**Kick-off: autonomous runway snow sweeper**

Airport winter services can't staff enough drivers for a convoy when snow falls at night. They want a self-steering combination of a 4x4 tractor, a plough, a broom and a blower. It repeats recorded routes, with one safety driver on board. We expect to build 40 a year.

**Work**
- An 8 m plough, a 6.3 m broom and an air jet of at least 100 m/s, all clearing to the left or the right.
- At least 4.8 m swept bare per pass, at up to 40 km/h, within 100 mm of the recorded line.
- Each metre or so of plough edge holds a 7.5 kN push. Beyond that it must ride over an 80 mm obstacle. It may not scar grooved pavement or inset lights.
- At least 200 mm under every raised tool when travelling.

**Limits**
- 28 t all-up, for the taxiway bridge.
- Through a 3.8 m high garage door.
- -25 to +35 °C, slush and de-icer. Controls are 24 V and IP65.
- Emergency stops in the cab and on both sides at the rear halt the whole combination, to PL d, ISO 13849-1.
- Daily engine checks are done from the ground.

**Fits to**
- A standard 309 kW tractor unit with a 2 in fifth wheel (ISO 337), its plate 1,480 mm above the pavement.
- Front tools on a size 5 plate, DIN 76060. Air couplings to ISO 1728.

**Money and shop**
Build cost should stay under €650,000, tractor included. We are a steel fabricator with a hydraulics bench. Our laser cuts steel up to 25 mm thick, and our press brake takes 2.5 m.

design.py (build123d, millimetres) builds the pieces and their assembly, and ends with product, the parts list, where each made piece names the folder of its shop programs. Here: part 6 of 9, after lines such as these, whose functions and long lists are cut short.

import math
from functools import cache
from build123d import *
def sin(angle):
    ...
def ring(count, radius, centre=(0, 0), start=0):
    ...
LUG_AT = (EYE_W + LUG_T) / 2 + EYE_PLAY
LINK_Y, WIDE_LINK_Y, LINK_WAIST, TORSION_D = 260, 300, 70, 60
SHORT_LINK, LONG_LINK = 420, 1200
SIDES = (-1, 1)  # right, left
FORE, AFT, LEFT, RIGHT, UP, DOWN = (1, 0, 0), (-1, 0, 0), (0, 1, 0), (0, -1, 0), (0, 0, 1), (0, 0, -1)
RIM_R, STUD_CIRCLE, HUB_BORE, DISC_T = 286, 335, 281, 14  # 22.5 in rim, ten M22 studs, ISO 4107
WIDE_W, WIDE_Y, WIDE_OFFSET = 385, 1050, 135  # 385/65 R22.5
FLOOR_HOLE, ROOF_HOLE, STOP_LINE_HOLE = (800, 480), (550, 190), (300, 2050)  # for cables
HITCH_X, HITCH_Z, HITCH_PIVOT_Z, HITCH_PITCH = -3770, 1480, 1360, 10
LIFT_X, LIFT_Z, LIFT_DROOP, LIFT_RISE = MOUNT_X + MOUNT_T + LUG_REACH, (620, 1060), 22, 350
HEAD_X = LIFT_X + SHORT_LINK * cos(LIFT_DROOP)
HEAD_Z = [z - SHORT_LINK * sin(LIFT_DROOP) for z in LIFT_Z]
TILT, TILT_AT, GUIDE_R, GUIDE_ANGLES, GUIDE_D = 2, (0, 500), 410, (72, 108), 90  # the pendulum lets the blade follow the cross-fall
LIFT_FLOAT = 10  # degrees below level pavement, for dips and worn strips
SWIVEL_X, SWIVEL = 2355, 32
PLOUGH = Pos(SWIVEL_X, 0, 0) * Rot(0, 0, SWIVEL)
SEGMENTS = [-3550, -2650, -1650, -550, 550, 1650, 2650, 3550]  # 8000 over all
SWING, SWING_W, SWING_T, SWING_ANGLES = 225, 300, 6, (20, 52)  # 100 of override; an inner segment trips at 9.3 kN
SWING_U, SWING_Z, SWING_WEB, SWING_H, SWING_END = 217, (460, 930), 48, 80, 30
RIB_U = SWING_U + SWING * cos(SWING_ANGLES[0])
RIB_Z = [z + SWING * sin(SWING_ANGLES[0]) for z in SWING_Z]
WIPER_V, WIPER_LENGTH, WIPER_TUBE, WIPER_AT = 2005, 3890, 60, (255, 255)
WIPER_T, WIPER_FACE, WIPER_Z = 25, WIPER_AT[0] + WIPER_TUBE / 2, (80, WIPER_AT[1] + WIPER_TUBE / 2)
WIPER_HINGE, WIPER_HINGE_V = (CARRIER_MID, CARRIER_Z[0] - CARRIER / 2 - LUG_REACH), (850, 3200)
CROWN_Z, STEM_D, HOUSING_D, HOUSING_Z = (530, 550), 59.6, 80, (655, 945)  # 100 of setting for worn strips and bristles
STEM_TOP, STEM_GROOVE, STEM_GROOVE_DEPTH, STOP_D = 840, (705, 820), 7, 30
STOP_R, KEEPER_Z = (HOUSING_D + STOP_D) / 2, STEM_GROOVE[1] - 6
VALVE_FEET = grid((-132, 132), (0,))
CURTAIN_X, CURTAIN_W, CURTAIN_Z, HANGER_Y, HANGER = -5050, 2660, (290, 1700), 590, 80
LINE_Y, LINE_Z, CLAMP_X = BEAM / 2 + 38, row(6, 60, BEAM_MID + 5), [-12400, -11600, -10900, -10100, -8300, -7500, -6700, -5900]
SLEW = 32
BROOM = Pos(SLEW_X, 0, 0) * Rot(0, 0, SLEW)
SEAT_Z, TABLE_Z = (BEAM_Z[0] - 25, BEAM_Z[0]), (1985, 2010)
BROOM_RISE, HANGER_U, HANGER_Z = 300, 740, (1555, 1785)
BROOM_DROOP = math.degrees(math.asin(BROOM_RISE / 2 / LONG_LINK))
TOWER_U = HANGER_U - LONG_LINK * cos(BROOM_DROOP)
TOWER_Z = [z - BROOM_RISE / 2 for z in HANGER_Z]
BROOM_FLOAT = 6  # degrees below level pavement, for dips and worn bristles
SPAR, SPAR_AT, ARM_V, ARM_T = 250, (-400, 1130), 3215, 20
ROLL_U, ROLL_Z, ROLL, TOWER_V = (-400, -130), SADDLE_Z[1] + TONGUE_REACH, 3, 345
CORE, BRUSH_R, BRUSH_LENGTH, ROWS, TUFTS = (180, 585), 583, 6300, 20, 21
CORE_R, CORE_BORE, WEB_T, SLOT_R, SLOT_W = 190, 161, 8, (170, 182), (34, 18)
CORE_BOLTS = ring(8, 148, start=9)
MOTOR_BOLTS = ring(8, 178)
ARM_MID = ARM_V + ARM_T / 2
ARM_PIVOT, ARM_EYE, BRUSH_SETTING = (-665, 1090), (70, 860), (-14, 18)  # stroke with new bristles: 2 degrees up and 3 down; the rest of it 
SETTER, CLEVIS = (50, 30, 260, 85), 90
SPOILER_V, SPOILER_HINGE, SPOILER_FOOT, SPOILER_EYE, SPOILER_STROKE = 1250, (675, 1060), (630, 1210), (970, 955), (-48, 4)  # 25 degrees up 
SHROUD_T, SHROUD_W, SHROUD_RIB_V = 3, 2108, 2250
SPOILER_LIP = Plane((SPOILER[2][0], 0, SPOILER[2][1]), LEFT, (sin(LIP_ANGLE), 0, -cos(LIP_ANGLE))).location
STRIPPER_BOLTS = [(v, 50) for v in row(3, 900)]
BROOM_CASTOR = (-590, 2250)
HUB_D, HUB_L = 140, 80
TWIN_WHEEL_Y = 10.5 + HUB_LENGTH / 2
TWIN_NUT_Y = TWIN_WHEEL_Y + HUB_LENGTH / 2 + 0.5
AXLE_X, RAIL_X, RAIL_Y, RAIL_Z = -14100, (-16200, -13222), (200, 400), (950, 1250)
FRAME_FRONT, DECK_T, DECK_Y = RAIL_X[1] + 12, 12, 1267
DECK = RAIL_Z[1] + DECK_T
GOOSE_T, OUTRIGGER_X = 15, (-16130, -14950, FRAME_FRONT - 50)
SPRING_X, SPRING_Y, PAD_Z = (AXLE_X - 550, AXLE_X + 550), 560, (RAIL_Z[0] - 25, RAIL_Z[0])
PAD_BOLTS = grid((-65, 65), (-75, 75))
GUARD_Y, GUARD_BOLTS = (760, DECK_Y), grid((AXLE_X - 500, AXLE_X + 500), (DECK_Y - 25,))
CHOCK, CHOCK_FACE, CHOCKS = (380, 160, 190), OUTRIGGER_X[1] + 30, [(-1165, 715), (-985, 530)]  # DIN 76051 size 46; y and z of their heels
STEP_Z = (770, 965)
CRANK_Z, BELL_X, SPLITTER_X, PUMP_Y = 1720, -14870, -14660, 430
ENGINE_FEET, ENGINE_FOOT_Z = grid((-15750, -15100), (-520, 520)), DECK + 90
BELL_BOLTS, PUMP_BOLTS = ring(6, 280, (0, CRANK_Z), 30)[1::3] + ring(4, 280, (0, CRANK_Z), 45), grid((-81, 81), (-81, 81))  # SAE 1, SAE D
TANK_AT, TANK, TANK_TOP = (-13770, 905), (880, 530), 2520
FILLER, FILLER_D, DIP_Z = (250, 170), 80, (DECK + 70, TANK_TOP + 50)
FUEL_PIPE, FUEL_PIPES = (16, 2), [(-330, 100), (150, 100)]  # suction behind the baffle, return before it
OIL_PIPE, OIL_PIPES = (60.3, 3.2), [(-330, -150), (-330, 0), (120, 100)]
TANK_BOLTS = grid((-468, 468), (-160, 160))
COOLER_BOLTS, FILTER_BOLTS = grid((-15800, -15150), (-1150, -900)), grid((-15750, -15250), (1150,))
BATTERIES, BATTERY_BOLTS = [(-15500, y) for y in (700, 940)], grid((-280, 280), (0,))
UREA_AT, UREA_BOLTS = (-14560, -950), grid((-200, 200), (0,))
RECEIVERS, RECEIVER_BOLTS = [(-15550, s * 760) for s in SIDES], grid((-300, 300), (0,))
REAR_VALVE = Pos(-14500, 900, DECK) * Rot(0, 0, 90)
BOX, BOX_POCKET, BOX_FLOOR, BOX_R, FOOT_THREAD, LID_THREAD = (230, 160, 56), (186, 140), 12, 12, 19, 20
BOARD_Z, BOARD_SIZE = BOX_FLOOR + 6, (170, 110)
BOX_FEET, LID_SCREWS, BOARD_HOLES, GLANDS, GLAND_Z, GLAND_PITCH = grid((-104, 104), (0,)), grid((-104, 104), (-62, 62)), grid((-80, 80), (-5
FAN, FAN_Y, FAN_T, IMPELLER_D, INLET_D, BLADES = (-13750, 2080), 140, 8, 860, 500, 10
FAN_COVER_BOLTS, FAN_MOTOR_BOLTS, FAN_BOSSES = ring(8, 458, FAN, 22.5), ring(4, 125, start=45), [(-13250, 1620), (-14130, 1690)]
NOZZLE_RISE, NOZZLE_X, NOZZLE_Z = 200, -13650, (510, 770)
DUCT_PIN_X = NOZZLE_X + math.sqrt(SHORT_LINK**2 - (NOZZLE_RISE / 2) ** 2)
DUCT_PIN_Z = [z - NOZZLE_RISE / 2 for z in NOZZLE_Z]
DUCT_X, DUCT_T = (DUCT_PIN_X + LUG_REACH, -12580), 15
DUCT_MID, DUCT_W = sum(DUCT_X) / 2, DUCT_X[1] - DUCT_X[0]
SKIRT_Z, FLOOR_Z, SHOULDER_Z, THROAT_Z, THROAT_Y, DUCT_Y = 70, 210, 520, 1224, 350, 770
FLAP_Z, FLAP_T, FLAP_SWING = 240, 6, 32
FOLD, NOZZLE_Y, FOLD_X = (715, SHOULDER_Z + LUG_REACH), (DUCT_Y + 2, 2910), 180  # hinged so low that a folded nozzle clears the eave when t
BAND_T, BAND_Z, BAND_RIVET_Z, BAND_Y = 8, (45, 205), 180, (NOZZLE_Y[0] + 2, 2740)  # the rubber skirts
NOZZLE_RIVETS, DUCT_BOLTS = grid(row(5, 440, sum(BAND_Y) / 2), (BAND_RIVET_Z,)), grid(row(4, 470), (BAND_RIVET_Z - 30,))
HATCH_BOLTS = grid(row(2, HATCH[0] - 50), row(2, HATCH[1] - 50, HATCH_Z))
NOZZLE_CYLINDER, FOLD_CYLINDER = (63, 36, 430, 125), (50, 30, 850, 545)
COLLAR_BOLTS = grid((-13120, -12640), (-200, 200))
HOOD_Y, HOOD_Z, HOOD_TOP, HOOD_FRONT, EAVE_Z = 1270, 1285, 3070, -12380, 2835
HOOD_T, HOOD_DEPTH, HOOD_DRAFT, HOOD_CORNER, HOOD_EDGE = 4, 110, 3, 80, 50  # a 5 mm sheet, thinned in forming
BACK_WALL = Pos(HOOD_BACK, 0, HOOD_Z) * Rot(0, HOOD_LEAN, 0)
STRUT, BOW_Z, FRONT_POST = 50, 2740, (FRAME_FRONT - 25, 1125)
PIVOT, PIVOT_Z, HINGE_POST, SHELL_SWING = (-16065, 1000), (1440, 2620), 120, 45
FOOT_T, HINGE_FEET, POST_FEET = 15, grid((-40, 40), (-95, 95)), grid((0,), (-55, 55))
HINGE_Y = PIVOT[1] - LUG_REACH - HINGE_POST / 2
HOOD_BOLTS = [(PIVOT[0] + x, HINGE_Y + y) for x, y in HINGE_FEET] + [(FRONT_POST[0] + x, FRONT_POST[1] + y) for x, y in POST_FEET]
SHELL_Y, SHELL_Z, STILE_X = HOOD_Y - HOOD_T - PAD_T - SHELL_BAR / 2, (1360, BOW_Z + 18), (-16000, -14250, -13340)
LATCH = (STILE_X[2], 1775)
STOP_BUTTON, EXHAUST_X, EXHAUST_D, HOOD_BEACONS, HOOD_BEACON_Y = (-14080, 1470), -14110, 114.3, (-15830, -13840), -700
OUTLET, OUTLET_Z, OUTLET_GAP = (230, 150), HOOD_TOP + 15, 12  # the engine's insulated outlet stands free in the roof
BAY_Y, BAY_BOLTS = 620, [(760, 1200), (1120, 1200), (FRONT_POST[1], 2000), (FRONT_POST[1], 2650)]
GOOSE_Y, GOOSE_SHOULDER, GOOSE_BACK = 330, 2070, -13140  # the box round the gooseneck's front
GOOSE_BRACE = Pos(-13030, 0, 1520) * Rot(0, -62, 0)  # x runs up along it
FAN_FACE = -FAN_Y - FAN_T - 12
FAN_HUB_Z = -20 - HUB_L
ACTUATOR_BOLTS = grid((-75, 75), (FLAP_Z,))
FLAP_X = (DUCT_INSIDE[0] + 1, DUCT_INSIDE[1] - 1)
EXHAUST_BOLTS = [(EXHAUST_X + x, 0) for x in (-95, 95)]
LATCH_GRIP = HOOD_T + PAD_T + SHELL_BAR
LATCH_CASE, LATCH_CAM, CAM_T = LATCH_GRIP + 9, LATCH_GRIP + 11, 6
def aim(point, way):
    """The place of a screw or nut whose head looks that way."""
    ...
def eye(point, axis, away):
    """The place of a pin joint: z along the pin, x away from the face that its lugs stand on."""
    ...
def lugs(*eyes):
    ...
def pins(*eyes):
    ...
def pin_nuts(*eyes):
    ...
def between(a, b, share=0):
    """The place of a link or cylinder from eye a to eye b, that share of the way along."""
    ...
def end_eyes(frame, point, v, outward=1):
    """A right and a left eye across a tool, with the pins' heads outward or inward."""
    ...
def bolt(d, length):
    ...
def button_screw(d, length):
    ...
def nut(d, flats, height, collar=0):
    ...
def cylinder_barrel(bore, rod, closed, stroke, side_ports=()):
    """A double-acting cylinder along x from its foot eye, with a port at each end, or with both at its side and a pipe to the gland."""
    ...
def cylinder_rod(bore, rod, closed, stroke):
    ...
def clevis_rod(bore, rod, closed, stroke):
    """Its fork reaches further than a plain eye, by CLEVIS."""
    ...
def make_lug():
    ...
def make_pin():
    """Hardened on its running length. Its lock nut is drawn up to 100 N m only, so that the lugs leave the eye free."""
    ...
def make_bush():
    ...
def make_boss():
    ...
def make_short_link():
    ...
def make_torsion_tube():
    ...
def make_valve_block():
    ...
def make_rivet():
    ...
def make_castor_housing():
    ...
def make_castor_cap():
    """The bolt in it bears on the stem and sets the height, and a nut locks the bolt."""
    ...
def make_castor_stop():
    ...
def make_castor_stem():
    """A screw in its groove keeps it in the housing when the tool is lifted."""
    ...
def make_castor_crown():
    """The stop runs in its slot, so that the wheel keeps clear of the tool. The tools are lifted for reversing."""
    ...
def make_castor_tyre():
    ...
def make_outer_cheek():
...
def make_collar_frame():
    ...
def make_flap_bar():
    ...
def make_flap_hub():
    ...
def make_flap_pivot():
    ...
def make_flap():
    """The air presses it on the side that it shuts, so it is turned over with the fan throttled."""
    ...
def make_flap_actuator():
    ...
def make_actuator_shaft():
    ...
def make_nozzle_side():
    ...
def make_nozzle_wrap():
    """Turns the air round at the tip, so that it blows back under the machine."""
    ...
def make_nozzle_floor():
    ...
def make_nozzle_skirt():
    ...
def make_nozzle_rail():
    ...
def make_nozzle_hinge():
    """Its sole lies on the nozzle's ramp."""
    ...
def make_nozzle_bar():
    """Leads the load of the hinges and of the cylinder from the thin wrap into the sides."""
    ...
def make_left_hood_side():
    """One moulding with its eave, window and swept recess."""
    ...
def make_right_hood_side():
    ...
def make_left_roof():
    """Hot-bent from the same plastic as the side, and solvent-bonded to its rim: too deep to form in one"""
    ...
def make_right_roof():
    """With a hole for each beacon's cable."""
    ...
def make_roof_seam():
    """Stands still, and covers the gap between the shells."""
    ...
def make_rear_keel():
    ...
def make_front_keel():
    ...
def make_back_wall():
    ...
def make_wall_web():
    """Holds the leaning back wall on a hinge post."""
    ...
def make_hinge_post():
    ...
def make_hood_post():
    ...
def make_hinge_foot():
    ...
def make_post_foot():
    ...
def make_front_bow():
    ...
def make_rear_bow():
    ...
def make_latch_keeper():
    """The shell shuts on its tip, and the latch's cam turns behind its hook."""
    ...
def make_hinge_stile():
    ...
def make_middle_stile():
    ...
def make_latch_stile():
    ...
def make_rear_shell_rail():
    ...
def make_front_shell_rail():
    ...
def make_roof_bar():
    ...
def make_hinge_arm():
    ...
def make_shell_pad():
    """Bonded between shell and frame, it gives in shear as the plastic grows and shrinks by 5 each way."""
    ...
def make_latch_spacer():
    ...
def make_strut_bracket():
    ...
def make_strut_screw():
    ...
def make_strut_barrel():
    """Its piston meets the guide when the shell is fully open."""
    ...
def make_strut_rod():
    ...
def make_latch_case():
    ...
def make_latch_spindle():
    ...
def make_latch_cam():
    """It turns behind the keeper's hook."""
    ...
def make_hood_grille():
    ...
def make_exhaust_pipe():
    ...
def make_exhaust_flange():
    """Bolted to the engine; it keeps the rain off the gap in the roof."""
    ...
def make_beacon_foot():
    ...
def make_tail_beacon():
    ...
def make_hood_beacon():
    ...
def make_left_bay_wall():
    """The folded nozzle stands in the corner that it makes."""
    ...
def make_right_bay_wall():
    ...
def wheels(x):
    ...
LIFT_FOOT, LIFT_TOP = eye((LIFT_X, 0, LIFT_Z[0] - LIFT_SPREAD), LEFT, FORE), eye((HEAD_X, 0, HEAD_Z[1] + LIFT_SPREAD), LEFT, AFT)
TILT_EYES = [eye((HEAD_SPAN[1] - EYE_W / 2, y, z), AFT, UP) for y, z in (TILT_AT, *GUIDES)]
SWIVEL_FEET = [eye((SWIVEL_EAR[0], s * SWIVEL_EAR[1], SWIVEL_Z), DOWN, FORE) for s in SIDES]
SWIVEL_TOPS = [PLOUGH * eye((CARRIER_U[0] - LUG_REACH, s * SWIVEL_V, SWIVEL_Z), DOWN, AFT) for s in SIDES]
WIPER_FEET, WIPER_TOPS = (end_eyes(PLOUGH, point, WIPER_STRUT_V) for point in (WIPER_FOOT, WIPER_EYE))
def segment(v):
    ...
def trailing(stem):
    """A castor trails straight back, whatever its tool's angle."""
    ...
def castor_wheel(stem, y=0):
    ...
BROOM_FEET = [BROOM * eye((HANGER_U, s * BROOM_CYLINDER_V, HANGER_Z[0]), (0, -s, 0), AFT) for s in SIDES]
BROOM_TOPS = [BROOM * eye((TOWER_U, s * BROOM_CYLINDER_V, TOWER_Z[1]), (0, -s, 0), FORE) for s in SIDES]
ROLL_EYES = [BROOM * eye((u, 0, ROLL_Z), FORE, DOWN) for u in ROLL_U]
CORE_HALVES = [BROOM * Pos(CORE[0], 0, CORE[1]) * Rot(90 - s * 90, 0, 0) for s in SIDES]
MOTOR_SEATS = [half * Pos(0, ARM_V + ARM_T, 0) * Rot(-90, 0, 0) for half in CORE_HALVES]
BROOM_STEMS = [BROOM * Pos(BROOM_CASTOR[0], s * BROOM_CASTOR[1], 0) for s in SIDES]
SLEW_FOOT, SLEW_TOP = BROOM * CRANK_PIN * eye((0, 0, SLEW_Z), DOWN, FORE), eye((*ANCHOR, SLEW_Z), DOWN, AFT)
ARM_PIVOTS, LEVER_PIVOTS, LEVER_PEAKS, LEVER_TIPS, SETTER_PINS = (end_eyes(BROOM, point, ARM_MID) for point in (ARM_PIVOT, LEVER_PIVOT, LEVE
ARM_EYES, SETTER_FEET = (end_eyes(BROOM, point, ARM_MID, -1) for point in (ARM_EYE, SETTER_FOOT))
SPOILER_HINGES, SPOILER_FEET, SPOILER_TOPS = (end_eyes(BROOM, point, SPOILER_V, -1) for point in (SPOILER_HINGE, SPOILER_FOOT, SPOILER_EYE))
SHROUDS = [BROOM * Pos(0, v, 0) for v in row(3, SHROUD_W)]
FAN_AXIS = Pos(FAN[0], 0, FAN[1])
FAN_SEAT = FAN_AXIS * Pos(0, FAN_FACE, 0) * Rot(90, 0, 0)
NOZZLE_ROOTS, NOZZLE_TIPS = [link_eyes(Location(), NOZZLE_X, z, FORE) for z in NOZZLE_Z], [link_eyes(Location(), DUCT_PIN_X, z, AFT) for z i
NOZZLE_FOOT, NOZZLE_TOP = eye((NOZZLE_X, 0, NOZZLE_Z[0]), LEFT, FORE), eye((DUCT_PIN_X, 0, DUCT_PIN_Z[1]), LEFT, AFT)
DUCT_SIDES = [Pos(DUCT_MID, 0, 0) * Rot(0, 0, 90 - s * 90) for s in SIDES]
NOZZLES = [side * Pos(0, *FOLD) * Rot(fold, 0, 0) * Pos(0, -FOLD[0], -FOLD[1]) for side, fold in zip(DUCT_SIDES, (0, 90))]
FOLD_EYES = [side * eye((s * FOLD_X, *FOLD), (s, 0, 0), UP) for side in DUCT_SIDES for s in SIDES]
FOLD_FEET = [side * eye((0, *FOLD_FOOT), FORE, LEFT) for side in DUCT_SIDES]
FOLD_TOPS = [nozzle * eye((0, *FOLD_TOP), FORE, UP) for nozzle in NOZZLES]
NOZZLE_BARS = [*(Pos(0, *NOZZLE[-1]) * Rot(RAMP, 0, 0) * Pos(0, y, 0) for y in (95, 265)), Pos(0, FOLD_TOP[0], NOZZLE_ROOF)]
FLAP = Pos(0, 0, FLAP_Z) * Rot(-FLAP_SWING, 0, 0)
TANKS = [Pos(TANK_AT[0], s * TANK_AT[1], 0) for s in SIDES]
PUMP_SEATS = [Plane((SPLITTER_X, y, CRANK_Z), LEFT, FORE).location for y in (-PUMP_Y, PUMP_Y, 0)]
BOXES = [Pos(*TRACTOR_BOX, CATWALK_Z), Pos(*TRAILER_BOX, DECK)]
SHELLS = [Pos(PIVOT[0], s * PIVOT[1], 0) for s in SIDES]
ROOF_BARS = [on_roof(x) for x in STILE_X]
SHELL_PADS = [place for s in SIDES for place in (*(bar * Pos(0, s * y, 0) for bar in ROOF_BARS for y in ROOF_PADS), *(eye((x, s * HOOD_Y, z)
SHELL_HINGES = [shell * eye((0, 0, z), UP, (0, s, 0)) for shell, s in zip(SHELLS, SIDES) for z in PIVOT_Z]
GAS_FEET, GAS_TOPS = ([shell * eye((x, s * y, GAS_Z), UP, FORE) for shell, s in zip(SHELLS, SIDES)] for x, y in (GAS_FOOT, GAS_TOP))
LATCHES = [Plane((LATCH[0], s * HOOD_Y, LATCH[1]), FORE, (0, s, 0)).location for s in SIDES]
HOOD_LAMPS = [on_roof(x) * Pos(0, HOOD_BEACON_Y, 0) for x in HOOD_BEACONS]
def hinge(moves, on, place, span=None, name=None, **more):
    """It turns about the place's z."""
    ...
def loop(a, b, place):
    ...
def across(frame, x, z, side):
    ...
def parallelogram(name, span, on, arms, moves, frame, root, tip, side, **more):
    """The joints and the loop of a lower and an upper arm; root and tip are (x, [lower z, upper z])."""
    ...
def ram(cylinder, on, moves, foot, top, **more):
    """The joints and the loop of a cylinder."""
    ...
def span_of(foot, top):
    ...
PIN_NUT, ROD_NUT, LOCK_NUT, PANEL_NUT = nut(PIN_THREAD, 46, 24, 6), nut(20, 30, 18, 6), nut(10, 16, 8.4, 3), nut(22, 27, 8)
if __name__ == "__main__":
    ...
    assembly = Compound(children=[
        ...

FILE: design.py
        *[BROOM * Pos(0, s * (ARM_MID + LUG_AT), 0) * make_outer_cheek() for s in SIDES],  # Outer cheek
        *[BROOM * Pos(0, s * v, 0) * make_hose_stand() for v in (1400, 2500) for s in SIDES],  # Hose stand
        *[BROOM * Pos(0, s * BROOM_CASTOR[1] + t * (HOUSING_D / 2 + 5), 0) * make_broom_castor_arm() for s in SIDES for t in SIDES],  # Broom castor arm
        *[stem * make_castor_housing() for stem in BROOM_STEMS],  # Castor housing
        *[stem * make_castor_cap() for stem in BROOM_STEMS],  # Castor cap
        *[stem * make_castor_stop() for stem in BROOM_STEMS],  # Castor stop
        *[e * make_bush() for e in ROLL_EYES],  # Bush
        *[BROOM * Pos(0, s * ARM_MID, 0) * make_broom_arm() for s in SIDES],  # Broom arm
        *[between(a, b) * Pos(0, 0, ARM_T / 2) * Rot(90, 0, 0) * make_arm_rib() for a, b in zip(ARM_PIVOTS, end_eyes(BROOM, CORE, ARM_MID))],  # Arm rib
        *[BROOM * Pos(0, s * ARM_MID, 0) * make_peak_lever() for s in SIDES],  # Peak lever
        *[e * make_boss() for eyes in zip(ARM_PIVOTS, ARM_EYES) for e in eyes],  # Boss
        *[e * make_bush() for eyes in zip(ARM_PIVOTS, ARM_EYES) for e in eyes],  # Bush
        *[e * make_boss() for eyes in zip(LEVER_PIVOTS, LEVER_PEAKS, LEVER_TIPS) for e in eyes],  # Boss
        *[e * make_bush() for eyes in zip(LEVER_PIVOTS, LEVER_PEAKS, LEVER_TIPS) for e in eyes],  # Bush
        *[place * make_hub_link() for a, b in zip(LEVER_TIPS, ARM_EYES) for place in lugs(between(a, b))],  # Hub link
        *[between(a, b, 0.5) * make_cheek_spacer() for a, b in zip(LEVER_TIPS, ARM_EYES)],  # Cheek spacer
        *[place * make_pin() for eyes in zip(LEVER_TIPS, ARM_EYES) for place in pins(*eyes)],  # Pin
        *[place * PIN_NUT for eyes in zip(LEVER_TIPS, ARM_EYES) for place in pin_nuts(*eyes)],  # Pin nut
        *[between(a, b) * cylinder_barrel(*SETTER) for a, b in zip(SETTER_FEET + SPOILER_FEET, LEVER_PEAKS + SPOILER_TOPS)],  # Setting barrel
        *[between(a, b, 1) * clevis_rod(*SETTER) for a, b in zip(SETTER_FEET + SPOILER_FEET, LEVER_PEAKS + SPOILER_TOPS)],  # Setting rod
        *[place * make_pin() for place in pins(*LEVER_PEAKS, *SPOILER_TOPS)],  # Pin
        *[place * PIN_NUT for place in pin_nuts(*LEVER_PEAKS, *SPOILER_TOPS)],  # Pin nut
        *[place * make_pin() for place in pins(*ARM_PIVOTS, *LEVER_PIVOTS, *SETTER_PINS, *SPOILER_HINGES, *SPOILER_FEET)],  # Pin
        *[place * PIN_NUT for place in pin_nuts(*ARM_PIVOTS, *LEVER_PIVOTS, *SETTER_PINS, *SPOILER_HINGES, *SPOILER_FEET)],  # Pin nut
        CORE_HALVES[0] * make_core_web(),  # Core web
        *[half * make_core_half() for half in CORE_HALVES],  # Core half
        *[half * Rot(0, 360 * k / ROWS, 0) * Pos(0, (BRUSH_LENGTH + WEB_T) / 4, 0) * make_cassette() for half in CORE_HALVES for k in range(ROWS)],  # Cassette
        *[half * make_core_disc() for half in CORE_HALVES],  # Core disc
        *[seat * Pos(0, 0, -ARM_T - 5 - HUB_L) * make_drive_hub() for seat in MOTOR_SEATS],  # Drive hub
        *[half * aim((u, BRUSH_LENGTH / 2 + 15, z), LEFT) * bolt(12, 35) for half in CORE_HALVES for u, z in CORE_BOLTS],  # Bolt M12x35
        *[seat * make_broom_motor() for seat in MOTOR_SEATS],  # Broom motor
        *[seat * make_broom_shaft() for seat in MOTOR_SEATS],  # Broom shaft
        *[seat * Pos(u, v, 20) * bolt(16, 40) for seat in MOTOR_SEATS for u, v in MOTOR_BOLTS],  # Bolt M16x40
        *[place * make_spoiler() for place in SHROUDS],  # Spoiler
        *[BROOM * Pos(0, s * SPOILER_V, 0) * make_spoiler_bracket() for s in SIDES],  # Spoiler bracket
        *[BROOM * Pos(0, s * (1.5 * SHROUD_W + 3), 0) * make_spoiler_end() for s in SIDES],  # Spoiler end
        *[e * make_boss() for eyes in zip(SPOILER_HINGES, SPOILER_TOPS) for e in eyes],  # Boss
        *[e * make_bush() for eyes in zip(SPOILER_HINGES, SPOILER_TOPS) for e in eyes],  # Bush
        *[place * SPOILER_LIP * make_stripper() for place in SHROUDS],  # Stripper
        *[place * SPOILER_LIP * make_stripper_bar() for place in SHROUDS],  # Stripper bar
        *[place * SPOILER_LIP * Pos(*spot, SHROUD_T + 15) * bolt(10, 30) for place in SHROUDS for spot in STRIPPER_BOLTS],  # Bolt M10x30
        *[place * SPOILER_LIP * aim((*spot, 0), DOWN) * LOCK_NUT for place in SHROUDS for spot in STRIPPER_BOLTS],  # Lock nut M10
        *[trailing(stem) * make_castor_crown() for stem in BROOM_STEMS],  # Castor crown
        *[trailing(stem) * make_castor_stem() for stem in BROOM_STEMS],  # Castor stem
        *[trailing(stem) * make_twin_leg() for stem in BROOM_STEMS],  # Twin leg
        *[castor_wheel(stem) * Rot(90, 0, 0) * make_twin_axle() for stem in BROOM_STEMS],  # Twin axle
        *[castor_wheel(stem, s * TWIN_WHEEL_Y) * make_castor_rim() for stem in BROOM_STEMS for s in SIDES],  # Castor rim
        *[castor_wheel(stem, s * TWIN_WHEEL_Y) * make_castor_tyre() for stem in BROOM_STEMS for s in SIDES],  # Castor tyre
        *[castor_wheel(stem, s * TWIN_NUT_Y) * Rot(-s * 90, 0, 0) * PIN_NUT for stem in BROOM_STEMS for s in SIDES],  # Pin nut
        *[stem * aim((-HOUSING_D / 2, 0, KEEPER_Z), AFT) * bolt(10, 16) for stem in BROOM_STEMS],  # Bolt M10x16
        *[stem * Pos(0, 0, HOUSING_Z[1] + 20) * nut(20, 30, 18) for stem in BROOM_STEMS],  # Nut M20
        *[stem * Pos(0, 0, STEM_TOP + 150) * bolt(20, 150) for stem in BROOM_STEMS],  # Bolt M20x150
        *[place * make_pin() for place in pins(*ROLL_EYES)],  # Pin
        *[place * PIN_NUT for place in pin_nuts(*ROLL_EYES)],  # Pin nut
        # Rear frame
        *[Pos(0, s * (RAIL_Y[0] - GOOSE_T / 2), 0) * make_goose_plate() for s in SIDES],  # Goose plate
        make_goose_flange(),  # Goose flange
        *[Pos(0, s * (GOOSE_Y - 3), 0) * make_goose_cheek() for s in SIDES],  # Goose cheek
        *[Pos(GOOSE_BACK + 470, 0, 0) * Rot(0, 0, 90 - s * 90) * make_goose_shoulder() for s in SIDES],  # Goose shoulder
        *[GOOSE_BRACE * Rot(90 - s * 90, 0, 0) * Pos(0, GOOSE_Y, 0) * make_goose_brace() for s in SIDES],  # Goose brace
        *[Pos(0, s * sum(RAIL_Y) / 2, 0) * make_rail() for s in SIDES],  # Rail
        *[Pos(0, s * sum(RAIL_Y) / 2, 0) * make_rail_cap() for s in SIDES],  # Rail cap
        *[Pos(x, 0, 0) * make_crossmember() for x in (-15500, SPRING_X[0])],  # Crossmember
        *[Pos(x, 0, 0) * Rot(0, 0, turn) * make_outrigger() for x in OUTRIGGER_X[:2] for turn in (0, 180)],  # Outrigger
        *[Pos(OUTRIGGER_X[2], 0, RAIL_Z[1] - 50) * Rot(turn, 0, 0) * Pos(0, 0, 50 - RAIL_Z[1]) * make_front_outrigger() for turn in (0, 180)],  # Front outrigger
        *[Pos(x, 0, 0) * Rot(0, 0, turn) * make_spring_stub() for x in SPRING_X for turn in (0, 180)],  # Spring stub
        *[Pos(x, s * SPRING_Y, 0) * make_spring_pad() for x in SPRING_X for s in SIDES],  # Spring pad
        make_tail_plate(),  # Tail plate
        *[Pos(0, s * (DECK_Y - 314), 0) * make_tail_cheek() for s in SIDES],  # Tail cheek
        *[Pos(RAIL_X[0], s * (DECK_Y - 160), z) * make_tail_step() for s in SIDES for z in STEP_Z],  # Tail step
        *[Pos(0, s * sum(RAIL_Y) / 2, 0) * make_tail_rib() for s in SIDES],  # Tail rib
        *[Pos(OUTRIGGER_X[0], s * DECK_Y, RAIL_Z[1] - 50) * Rot(-s * 90, 0, 0) * make_outrigger_cap() for s in SIDES],  # Outrigger cap
        *[Pos(OUTRIGGER_X[0], s * (DECK_Y + 10), RAIL_Z[1] - 50) * Rot(-s * 90, 0, 0) * make_marker_lamp() for s in SIDES],  # Marker lamp
        make_chock_board(),  # Chock board
        *[Pos(CHOCK_FACE, y, z) * make_chock_shelf() for y, z in CHOCKS],  # Chock shelf
        *[Pos(CHOCK_FACE, y, z) * make_wheel_chock() for y, z in CHOCKS],  # Wheel chock
        *[Pos(CHOCK_FACE, y, z) * make_chock_lip() for y, z in CHOCKS],  # Chock lip
        make_right_deck(),  # Right deck
        make_left_deck(),  # Left deck
        make_nozzle_hanger(),  # Nozzle hanger
        *[Pos(0, s * LINK_Y, 0) * make_nozzle_gusset() for s in SIDES],  # Nozzle gusset
        *[place * make_lug() for place in lugs(*NOZZLE_ROOTS[0], *NOZZLE_ROOTS[1], NOZZLE_FOOT)],  # Lug
        Pos(AXLE_X, 0, 0) * make_trailer_axle(),  # Trailer axle
        *[w * make_trailer_hub() for w in wheels(AXLE_X)],  # Trailer hub
        *[aim((x + dx, s * SPRING_Y + dy, PAD_Z[0] - 20), DOWN) * bolt(16, 40) for x in SPRING_X for s in SIDES for dx, dy in PAD_BOLTS],  # Bolt M16x40
        *[Pos(*spot, RAIL_Z[1]) * make_air_receiver() for spot in RECEIVERS],  # Air receiver

        *[aim((*spot, RAIL_Z[1] - 10), DOWN) * bolt(10, 20) for r in RECEIVERS for spot in moved(RECEIVER_BOLTS, r)],  # Bolt M10x20
        *[Plane((RAIL_X[0] - 10, s * 1080, 1050), UP, AFT).location * make_tail_lamp() for s in SIDES],  # Tail lamp
        # Fan
        Pos(0, -FAN_Y - FAN_T / 2, 0) * make_fan_drive_side(),  # Fan drive side
        make_scroll(),  # Scroll
        make_elbow(),  # Elbow
        Pos(0, FAN_Y + FAN_T / 2, 0) * make_fan_inlet_side(),  # Fan inlet side
        make_inlet_ring(),  # Inlet ring
        make_inlet_guard(),  # Inlet guard
        *[aim((x, 0, z), (0, s, 0)) * make_fan_boss() for x, z in FAN_BOSSES for s in SIDES],  # Fan boss
        make_fan_cover(),  # Fan cover
        FAN_SEAT * make_fan_motor(),  # Fan motor
        FAN_SEAT * make_fan_shaft(),  # Fan shaft
        *[FAN_SEAT * Pos(u, v, 20) * bolt(12, 35) for u, v in FAN_MOTOR_BOLTS],  # Bolt M12x35
        FAN_AXIS * make_impeller_disc(),  # Impeller disc
        FAN_SEAT * Pos(0, 0, FAN_HUB_Z) * make_drive_hub(),  # Drive hub
        *[FAN_AXIS * Rot(0, 360 * k / BLADES, 0) * make_impeller_blade() for k in range(BLADES)],  # Impeller blade
        FAN_AXIS * make_impeller_ring(),  # Impeller ring
        FAN_SEAT * make_hub_washer(),  # Hub washer
        FAN_SEAT * aim((0, 0, FAN_HUB_Z - 12), DOWN) * bolt(16, 40),  # Bolt M16x40
        *[aim((x, FAN_FACE, z), RIGHT) * bolt(8, 20) for x, z in FAN_COVER_BOLTS],  # Bolt M8x20
        *[aim((x, s * RAIL_Y[0], z), (0, s, 0)) * bolt(16, 40) for x, z in FAN_BOSSES for s in SIDES],  # Bolt M16x40
        # Power pack
        *[Pos(x, y, DECK) * make_engine_mount() for x, y in ENGINE_FEET],  # Engine mount
        make_sweeper_engine(),  # Sweeper engine
        make_splitter(),  # Splitter
        *[aim((BELL_X + 15, y, z), FORE) * bolt(12, 35) for y, z in BELL_BOLTS],  # Bolt M12x35
        *[seat * make_main_pump() for seat in PUMP_SEATS[:2]],  # Main pump
        PUMP_SEATS[2] * make_service_pump(),  # Service pump
        *[seat * Pos(u, v, 20) * bolt(16, 40) for seat in PUMP_SEATS for u, v in PUMP_BOLTS],  # Bolt M16x40
        *[Pos(x, y, ENGINE_FOOT_Z + 20) * bolt(16, 40) for x, y in ENGINE_FEET],  # Bolt M16x40
        *[tank * make_tank_base() for tank in TANKS],  # Tank base
        *[tank * Rot(0, 0, turn) * make_tank_shell() for tank in TANKS for turn in (0, 180)],  # Tank shell
        *[tank * make_tank_baffle() for tank in TANKS],  # Tank baffle
        TANKS[0] * make_fuel_lid(),  # Fuel lid
        TANKS[1] * make_oil_lid(),  # Oil lid
        *[TANKS[0] * Pos(*spot) * make_fuel_pipe() for spot in FUEL_PIPES],  # Fuel pipe
        *[TANKS[1] * Pos(*spot) * make_oil_pipe() for spot in OIL_PIPES],  # Oil pipe
        *[tank * Pos(FILLER[0], s * FILLER[1], TANK_TOP + 12) * make_tank_filler() for tank, s in zip(TANKS, SIDES)],  # Tank filler
        *[tank * Pos(x, y, DECK + 10) * bolt(10, 20) for tank in TANKS for x, y in TANK_BOLTS],  # Bolt M10x20
        make_cooler(),  # Cooler
        *[Pos(*spot, DECK) * make_battery() for spot in BATTERIES],  # Battery
        make_air_filter(),  # Air filter
        Pos(*UREA_AT, DECK) * make_urea_tank(),  # Urea tank
        REAR_VALVE * make_valve_block(),  # Valve block
        *[Pos(*spot, DECK + 10) * bolt(10, 20) for spot in COOLER_BOLTS + FILTER_BOLTS + moved(UREA_BOLTS, UREA_AT) + [s for b in BATTERIES for s in moved(BATTERY_BOLTS, b)]],  # Bolt M10x20
        *[REAR_VALVE * Pos(x, y, 10) * bolt(10, 20) for x, y in VALVE_FEET],  # Bolt M10x20
        # Controllers
        *[box * make_controller_case() for box in BOXES],  # Controller case
        *[box * Pos(x, y, 0) * make_board_spacer() for box in BOXES for x, y in BOARD_HOLES],  # Board spacer
        *[box * Pos(0, 0, BOARD_Z) * make_controller_board() for box in BOXES],  # Controller board
        *[box * Pos(x, y, BOARD_Z + 1.6) * button_screw(3, 12) for box in BOXES for x, y in BOARD_HOLES],  # Screw M3x12
        *[box * aim((x, -BOX[1] / 2, GLAND_Z), RIGHT) * make_gland() for box in BOXES for x in GLANDS],  # Gland
        *[box * Pos(0, 0, BOX[2]) * make_controller_gasket() for box in BOXES],  # Controller gasket
        *[box * Pos(0, 0, BOX[2] + 1.7) * make_controller_lid() for box in BOXES],  # Controller lid
        *[box * Pos(x, y, BOX[2] + 5.7) * bolt(8, 20) for box in BOXES for x, y in LID_SCREWS],  # Bolt M8x20
        *[BOXES[0] * aim((x, y, -3), DOWN) * bolt(8, 16) for x, y in BOX_FEET],  # Bolt M8x16
        *[BOXES[1] * aim((x, y, -DECK_T), DOWN) * bolt(8, 25) for x, y in BOX_FEET],  # Bolt M8x25
        # Diverter and nozzles
        *[between(a, b) * make_short_link() for ends in zip(NOZZLE_ROOTS, NOZZLE_TIPS) for a, b in zip(*ends)],  # Short link
        *[Pos((NOZZLE_X + DUCT_PIN_X) / 2, 0, (a + b) / 2) * make_torsion_tube() for a, b in zip(NOZZLE_Z, DUCT_PIN_Z)],  # Torsion tube
        *[e * make_bush() for a, b in zip(NOZZLE_ROOTS, NOZZLE_TIPS) for e in a + b],  # Bush
        between(NOZZLE_FOOT, NOZZLE_TOP) * cylinder_barrel(*NOZZLE_CYLINDER),  # Nozzle barrel
        between(NOZZLE_FOOT, NOZZLE_TOP, 1) * cylinder_rod(*NOZZLE_CYLINDER),  # Nozzle rod
        *[place * make_pin() for place in pins(NOZZLE_FOOT, *NOZZLE_ROOTS[0], *NOZZLE_ROOTS[1])],  # Pin
        *[place * PIN_NUT for place in pin_nuts(NOZZLE_FOOT, *NOZZLE_ROOTS[0], *NOZZLE_ROOTS[1])],  # Pin nut
        make_diverter_back(),  # Diverter back
        make_diverter_floor(),  # Diverter floor
        *[side * make_diverter_shoulder() for side in DUCT_SIDES],  # Diverter shoulder
        make_diverter_front(),  # Diverter front
        *[Pos(0, s * (THROAT_Y - 15), 0) * make_diverter_rib() for s in SIDES],  # Diverter rib
        *[place * make_lug() for place in lugs(*NOZZLE_TIPS[0], *NOZZLE_TIPS[1], NOZZLE_TOP, *FOLD_EYES, *FOLD_FEET)],  # Lug
        FLAP * make_flap_bar(),  # Flap bar
        FLAP * make_flap_hub(),  # Flap hub
        FLAP * make_flap(),  # Flap
        make_throat_plate(),  # Throat plate
        aim((FLAP_X[0] - 20, 0, FLAP_Z), AFT) * make_flap_pivot(),  # Flap pivot
        Pos(DUCT_X[1], 0, FLAP_Z) * make_flap_actuator(),  # Flap actuator
        FLAP * Pos(DUCT_X[1], 0, 0) * make_actuator_shaft(),  # Actuator shaft
        *[aim((DUCT_X[1] + 12, y, z), FORE) * bolt(10, 25) for y, z in ACTUATOR_BOLTS],  # Bolt M10x25
        make_throat_collar(),  # Throat collar
        make_collar_frame(),  # Collar frame
        *[Pos(x, y, THROAT_Z + 24) * bolt(8, 25) for x, y in COLLAR_BOLTS],  # Bolt M8x25
        make_access_cover(),  # Access cover
        *[aim((DUCT_X[1] + 6, y, z), FORE) * bolt(8, 20) for y, z in HATCH_BOLTS],  # Bolt M8x20
        make_diverter_skirt(),  # Diverter skirt
        make_diverter_rail(),  # Diverter rail
        *[aim((DUCT_X[1] + BAND_T + 3, y, z), FORE) * bolt(8, 25) for y, z in DUCT_BOLTS],  # Bolt M8x25
        *[place * make_pin() for place in pins(NOZZLE_TOP, *NOZZLE_TIPS[0], *NOZZLE_TIPS[1])],  # Pin
        *[place * PIN_NUT for place in pin_nuts(NOZZLE_TOP, *NOZZLE_TIPS[0], *NOZZLE_TIPS[1])],  # Pin nut
        *[nozzle * make_nozzle_wrap() for nozzle in NOZZLES],  # Nozzle wrap
        *[nozzle * Pos(s * (DUCT_W / 2 - 2), 0, 0) * make_nozzle_side() for nozzle in NOZZLES for s in SIDES],  # Nozzle side
        *[nozzle * place * make_nozzle_bar() for nozzle in NOZZLES for place in NOZZLE_BARS],  # Nozzle bar
        *[nozzle * make_nozzle_floor() for nozzle in NOZZLES],  # Nozzle floor
        *[nozzle * Pos(s * (DUCT_W + BAND_T) / 2, 0, 0) * make_nozzle_skirt() for nozzle in NOZZLES for s in SIDES],  # Nozzle skirt
        *[nozzle * Pos(s * (DUCT_W / 2 + BAND_T + 1.5), 0, 0) * make_nozzle_rail() for nozzle in NOZZLES for s in SIDES],  # Nozzle rail
        *[nozzle * aim((s * (DUCT_W / 2 + BAND_T + 3), y, z), (s, 0, 0)) * make_rivet() for nozzle in NOZZLES for s in SIDES for y, z in NOZZLE_RIVETS],  # Rivet
        *[nozzle * eye((s * FOLD_X, *FOLD), FORE, LEFT) * make_nozzle_hinge() for nozzle in NOZZLES for s in SIDES],  # Nozzle hinge
        *[place * make_lug() for place in lugs(*FOLD_TOPS)],  # Lug
        *[e * make_bush() for e in FOLD_EYES],  # Bush
        *[between(a, b) * cylinder_barrel(*FOLD_CYLINDER) for a, b in zip(FOLD_FEET, FOLD_TOPS)],  # Fold barrel
        *[between(a, b, 1) * cylinder_rod(*FOLD_CYLINDER) for a, b in zip(FOLD_FEET, FOLD_TOPS)],  # Fold rod
        *[place * make_pin() for place in pins(*FOLD_EYES, *FOLD_FEET)],  # Pin
        *[place * PIN_NUT for place in pin_nuts(*FOLD_EYES, *FOLD_FEET)],  # Pin nut
        *[place * make_pin() for place in pins(*FOLD_TOPS)],  # Pin
        *[place * PIN_NUT for place in pin_nuts(*FOLD_TOPS)],  # Pin nut
        # Hood
        *[Pos(PIVOT[0], s * HINGE_Y, 0) * make_hinge_post() for s in SIDES],  # Hinge post
        *[Pos(FRONT_POST[0], s * FRONT_POST[1], 0) * make_hood_post() for s in SIDES],  # Hood post
        Pos(PIVOT[0], 0, 0) * make_rear_bow(),  # Rear bow
        Pos(FRONT_POST[0], 0, 0) * make_front_bow(),  # Front bow
        make_rear_keel(),  # Rear keel
        make_front_keel(),  # Front keel
        make_roof_seam(),  # Roof seam
        *[Pos(0, s * HINGE_Y, 0) * make_wall_web() for s in SIDES],  # Wall web
        BACK_WALL * make_back_wall(),  # Back wall
        *[Pos(0, 0, LATCH[1]) * Rot(90 - s * 90, 0, 0) * make_latch_keeper() for s in SIDES],  # Latch keeper
        *[place * make_lug() for place in lugs(*SHELL_HINGES)],  # Lug
        *[e * Pos(0, 0, 9) * Rot(0, 0, 90) * make_strut_bracket() for e in GAS_FEET],  # Strut bracket
        *[place * make_pin() for place in pins(*SHELL_HINGES)],  # Pin
        *[place * PIN_NUT for place in pin_nuts(*SHELL_HINGES)],  # Pin nut
        *[Pos(STILE_X[0], s * SHELL_Y, 0) * make_hinge_stile() for s in SIDES],  # Hinge stile
        *[Pos(STILE_X[1], s * SHELL_Y, 0) * make_middle_stile() for s in SIDES],  # Middle stile
        *[Pos(STILE_X[2], s * SHELL_Y, 0) * make_latch_stile() for s in SIDES],  # Latch stile
        *[Pos(0, s * SHELL_Y, z) * make_rear_shell_rail() for s in SIDES for z in SHELL_Z],  # Rear shell rail
        *[Pos(0, s * SHELL_Y, z) * make_front_shell_rail() for s in SIDES for z in SHELL_Z],  # Front shell rail
        *[bar * Rot(0, 0, 90 - s * 90) * make_roof_bar() for s in SIDES for bar in ROOF_BARS],  # Roof bar
        *[shell * Pos(0, 0, z) * Rot(90 - s * 90, 0, 0) * make_hinge_arm() for shell, s in zip(SHELLS, SIDES) for z in PIVOT_Z],  # Hinge arm
        *[e * make_boss() for e in SHELL_HINGES],  # Boss
        *[e * make_bush() for e in SHELL_HINGES],  # Bush
        *[place * make_shell_pad() for place in SHELL_PADS],  # Shell pad
        *[place * make_latch_spacer() for place in LATCHES],  # Latch spacer
        make_right_hood_side(),  # Right hood side
        make_left_hood_side(),  # Left hood side
        make_right_roof(),  # Right roof
        make_left_roof(),  # Left roof
        *[Pos(0, s * (HOOD_Y + 1.5), 0) * make_hood_grille() for s in SIDES],  # Hood grille
        *[place * make_beacon_foot() for place in HOOD_LAMPS],  # Beacon foot
        HOOD_LAMPS[0] * Pos(0, 0, 12) * make_tail_beacon(),  # Tail beacon
        HOOD_LAMPS[1] * Pos(0, 0, 12) * make_hood_beacon(),  # Hood beacon
        Pos(EXHAUST_X, 0, 0) * make_exhaust_pipe(),  # Exhaust pipe
        make_exhaust_flange(),  # Exhaust flange
        *[Pos(x, y, OUTLET_Z + 10) * bolt(10, 25) for x, y in EXHAUST_BOLTS],  # Bolt M10x25
        *[e * Pos(0, 0, 7) * Rot(0, 0, 90 - s * 90) * make_strut_bracket() for e, s in zip(GAS_TOPS, SIDES)],  # Strut bracket
        *[aim((STOP_BUTTON[0], s * HOOD_Y, STOP_BUTTON[1]), (0, s, 0)) * make_stop_button() for s in SIDES],  # Stop button
        *[aim((STOP_BUTTON[0], s * (HOOD_Y - HOOD_T), STOP_BUTTON[1]), (0, -s, 0)) * PANEL_NUT for s in SIDES],  # Panel nut
        *[place * make_latch_case() for place in LATCHES],  # Latch case
        *[place * make_latch_spindle() for place in LATCHES],  # Latch spindle
        *[place * aim((0, 0, -LATCH_GRIP), DOWN) * PANEL_NUT for place in LATCHES],  # Panel nut
        *[place * make_latch_cam() for place in LATCHES],  # Latch cam
        *[place * aim((0, 0, -LATCH_CAM - CAM_T), DOWN) * bolt(6, 12) for place in LATCHES],  # Bolt M6x12
        *[between(a, b) * make_strut_barrel() for a, b in zip(GAS_FEET, GAS_TOPS)],  # Strut barrel
        *[between(a, b, 1) * make_strut_rod() for a, b in zip(GAS_FEET, GAS_TOPS)],  # Strut rod
        *[e * aim((0, 0, -7), DOWN) * make_strut_screw() for e in GAS_FEET],  # Strut screw
        *[e * aim((0, 0, -9), DOWN) * make_strut_screw() for e in GAS_TOPS],  # Strut screw
        *[Pos(PIVOT[0], s * HINGE_Y, DECK) * make_hinge_foot() for s in SIDES],  # Hinge foot
        *[Pos(FRONT_POST[0], s * FRONT_POST[1], DECK) * make_post_foot() for s in SIDES],  # Post foot
        *[Pos(x, s * y, DECK + FOOT_T) * bolt(12, 25) for s in SIDES for x, y in HOOD_BOLTS],  # Bolt M12x25
        *[Pos(AXLE_X, 0, 0) * Rot(0, 0, turn) * make_trailer_mudguard() for turn in (0, 180)],  # Trailer mudguard
        *[Pos(AXLE_X, 0, 0) * Rot(0, 0, turn) * make_mudguard_rim() for turn in (0, 180)],  # Mudguard rim
        *[aim((x, s * y, RAIL_Z[1] - 3), DOWN) * bolt(8, 16) for x, y in GUARD_BOLTS for s in SIDES],  # Bolt M8x16
        make_right_bay_wall(),  # Right bay wall
        make_left_bay_wall(),  # Left bay wall
        *[aim((FRAME_FRONT + 3, s * y, z), FORE) * bolt(8, 16) for y, z in BAY_BOLTS for s in SIDES],  # Bolt M8x16
        *[w * Pos(0, WIDE_Y, 0) * make_trailer_rim() for w in wheels(AXLE_X)],  # Trailer rim
        *[w * Pos(0, WIDE_Y, 0) * make_trailer_tyre() for w in wheels(AXLE_X)],  # Trailer tyre
        *[w * aim((u, WIDE_Y + WIDE_OFFSET + DISC_T, z), LEFT) * nut(22, 32, 27) for w in wheels(AXLE_X) for u, z in ring(10, STUD_CIRCLE / 2)],  # Wheel nut
    ])

    HERE, HANDS = Location(), ("right", "left")
    NUMBERS = range(1, len(SEGMENTS) + 1)
    OVERRIDE = SWING_ANGLES[1] - SWING_ANGLES[0]
    PLOUGH_LIFT = round(LIFT_DROOP + math.degrees(math.asin(LIFT_RISE / SHORT_LINK - sin(LIFT_DROOP))), 1)
    WIPER_EDGE = (WIPER_FACE + WIPER_T - WIPER_HINGE[0], WIPER_HINGE[1] - WIPER_Z[0])  # ahead of its hinge, and below it
    WIPER_SWING = math.floor(10 * math.degrees(math.asin(WIPER_HINGE[1] / math.hypot(*WIPER_EDGE)) - math.atan2(*WIPER_EDGE[::-1]))) / 10
    BROOM_LIFT = round(2 * BROOM_DROOP, 1)
    NOZZLE_STROKE = round(span_of(NOZZLE_FOOT, Pos(0, 0, NOZZLE_RISE) * NOZZLE_TOP) - span_of(NOZZLE_FOOT, NOZZLE_TOP), 1)
    FOLD_STROKE = round(span_of(FOLD_FEET[0], FOLD_TOPS[0]) - span_of(FOLD_FEET[1], FOLD_TOPS[1]), 1)  # for 90 degrees
    CURTAIN_ROOT, CURTAIN_SWING = CURTAIN_Z[1] - 110, 30  # just under its rail
    IN_LINE = {"plough tilt": 0, "hitch pitch": 0, "hitch yaw": 0, "broom roll": 0}  # on level pavement, straight behind the tractor
    BROOM_UP = IN_LINE | {"broom lift": BROOM_LIFT}
    LINKAGES = [
        parallelogram("plough lift", [-LIFT_FLOAT, PLOUGH_LIFT], "tractor", ("lower lift arm", "upper lift arm"), "headstock", HERE, (LIFT_X, LIFT_Z), (HEAD_X, HEAD_Z), -1),
        ram("lift", "tractor", "headstock", LIFT_FOOT, LIFT_TOP),
        ([hinge("pendulum", "headstock", TILT_EYES[0], [-TILT, TILT], "plough tilt", holds_by="load", after={"plough lift": PLOUGH_LIFT}),
          hinge("plough", "pendulum", PLOUGH, [-2 * SWIVEL, 0], "plough swivel")], []),
        *(ram(f"{hand} swivel", "pendulum", "plough", foot, top) for hand, foot, top in zip(HANDS, SWIVEL_FEET, SWIVEL_TOPS)),
        ([hinge(f"{hand} strip", "plough", across(segment(s * WIPER_V), *WIPER_HINGE, 1), [0, WIPER_SWING]) for hand, s in zip(HANDS, SIDES)], []),
        *(ram(f"{hand} strip", "plough", f"{hand} strip", foot, top) for hand, foot, top in zip(HANDS, WIPER_FEET, WIPER_TOPS)),
        *(parallelogram(f"override {k}", [0, OVERRIDE], "plough", (f"lower swing {k}", f"upper swing {k}"), f"segment {k}", segment(v), (SWING_U, SWING_Z), (RIB_U, RIB_Z), -1) for k, v in zip(NUMBERS, SEGMENTS)),
        ([hinge("fifth wheel", "tractor", across(HERE, HITCH_X, HITCH_PIVOT_Z, 1), [-HITCH_PITCH, HITCH_PITCH], "hitch pitch", holds_by="load"),
          hinge("trailer", "fifth wheel", Pos(HITCH_X, 0, HITCH_Z), [-90, 90], "hitch yaw", holds_by="load", after={"curtain": CURTAIN_SWING}),  # the tractor's corner pushes the curtain aside as it turns
          hinge("turntable", "trailer", BROOM * Pos(0, 0, TABLE_Z[1]), [-2 * SLEW, 90 - SLEW], "broom slew", after=BROOM_UP)], []),
        ram("slew", "turntable", "trailer", SLEW_FOOT, SLEW_TOP),
        parallelogram("broom lift", [-BROOM_FLOAT, BROOM_LIFT], "turntable", ("lower broom arm", "upper broom arm"), "tower", BROOM, (HANGER_U, HANGER_Z), (TOWER_U, TOWER_Z), 1),
        *(ram(f"{hand} broom", "turntable", "tower", foot, top) for hand, foot, top in zip(HANDS, BROOM_FEET, BROOM_TOPS)),
        ([hinge("broom", "tower", ROLL_EYES[0], [-ROLL, ROLL], "broom roll", holds_by="load", after={"broom lift": BROOM_LIFT}),
          *(hinge(f"{hand} brush arm", "broom", pivot) for hand, pivot in zip(HANDS, ARM_PIVOTS)),
          hinge("brush", "right brush arm", across(BROOM, *CORE, -1), name="broom spin"),
          hinge("spoiler", "broom", across(BROOM, *SPOILER_HINGE, -1))], [loop("brush", "left brush arm", MOTOR_SEATS[1])]),
        *(([hinge(f"{hand} peak lever", "broom", LEVER_PIVOTS[k]), hinge(f"{hand} hub link", f"{hand} peak lever", LEVER_TIPS[k])], [loop(f"{hand} hub link", f"{hand} brush arm", ARM_EYES[k])]) for k, hand in enumerate(HANDS)),
        ram("right setting", "broom", "right peak lever", SETTER_FEET[0], LEVER_PEAKS[0], name="brush setting", range=list(BRUSH_SETTING), after=BROOM_UP),
        ram("left setting", "broom", "left peak lever", SETTER_FEET[1], LEVER_PEAKS[1]),
        ram("right spoiler", "broom", "spoiler", SPOILER_FEET[0], SPOILER_TOPS[0], name="spoiler lift", range=list(SPOILER_STROKE), after=IN_LINE),
        ram("left spoiler", "broom", "spoiler", SPOILER_FEET[1], SPOILER_TOPS[1]),
        parallelogram(None, None, "trailer", ("lower nozzle arm", "upper nozzle arm"), "diverter", HERE, (NOZZLE_X, NOZZLE_Z), (DUCT_PIN_X, DUCT_PIN_Z), -1),

        ram("nozzle", "trailer", "diverter", NOZZLE_FOOT, NOZZLE_TOP, name="nozzle lift", range=[0, NOZZLE_STROKE]),
        ([hinge(f"{hand} nozzle", "diverter", side * aim((0, *FOLD), FORE)) for hand, side in zip(HANDS, DUCT_SIDES)], []),
        *(ram(f"{hand} fold", "diverter", f"{hand} nozzle", foot, top, name=f"{hand} fold", range=span) for hand, foot, top, span in zip(HANDS, FOLD_FEET, FOLD_TOPS, ([-FOLD_STROKE, 0], [0, FOLD_STROKE]))),  # a nozzle is folded only while the blower is down, or it would meet the eave
        ([hinge(f"{hand} shell", "trailer", shell * aim((0, 0, sum(PIVOT_Z) / 2), (0, 0, s)), [0, SHELL_SWING], after={f"{hand} latch": 90}, holds_by=[f"Strut barrel-{k}", f"Strut rod-{k}"]) for k, (hand, shell, s) in enumerate(zip(HANDS, SHELLS, SIDES), 1)], []),
        ([hinge(f"{hand} latch", f"{hand} shell", place, [0, 90], holds_by=[f"Latch case-{k}", f"Latch spindle-{k}"]) for k, (hand, place) in enumerate(zip(HANDS, LATCHES), 1)], []),
        *(ram(f"{hand} strut", "trailer", f"{hand} shell", foot, top) for hand, foot, top in zip(HANDS, GAS_FEET, GAS_TOPS)),
    ]
    FROM_BOARD, BUMPER_SLOT = [(0, 0, -45), (0, 0, 380)], 1240
    JUNCTION, STOP_JUNCTION, OIL_RETURN = (-14420, 395, 1450), (-14365, 385, 1540), (-14700, -600, 1400)  # where lines branch or meet
    CAB_JUNCTION, COIL_X = (FLOOR_HOLE[0], 454, 1560), -350
    COILS = [(-500, 1900, 1350, 34), (-300, 2000, 1700, 24), (-100, 1950, 1600, 26), (100, 2100, 1850, 22), (*STOP_LINE_HOLE, 1750, 24), (500, 2200, 2050, 22)]  # y and z on the cab, sag, turns
    SWIVEL_HOSES = [[[(1830, -390, 600), (2200, -420, 470)], [(1870, -390, 470)]], [[(1830, 390, 300), (2160, 380, 300), (2160, 230, 430)], [(1870, 390, 470)]]]
    NECK_LINES = [(LINE_Y + 8 * s, z) for z in LINE_Z[:3] for s in SIDES]
    TO_RAILS = [(-14250, 240, 1950), (-14250, 230, 1400), (-14450, 230, 1330), (-14600, 100, 1300), (-15200, 100, 900)]
    NECK_LINE_ENDS = [
        [*TO_RAILS, (-15700, 100, 880), (-15700, 1080, 880), (-15900, 1080, 1050), (RAIL_X[0], 1080, 1050)],
        [*TO_RAILS, (-15700, 0, 880), (-15700, -1080, 880), (-15900, -1080, 1050), (RAIL_X[0], -1080, 1050)],
        [*TO_RAILS, (-15200, 760, 900), (-15200, 760, 1075), (-15290, 760, 1075)],
        [(-14200, 280, 1950), (-14200, 300, 1450), JUNCTION],
        [(-14180, 280, 1950), (-14180, 385, 1540), STOP_JUNCTION],
        [*TO_RAILS, (-15200, -760, 900), (-15200, -760, 1075), (-15290, -760, 1075)],
    ]
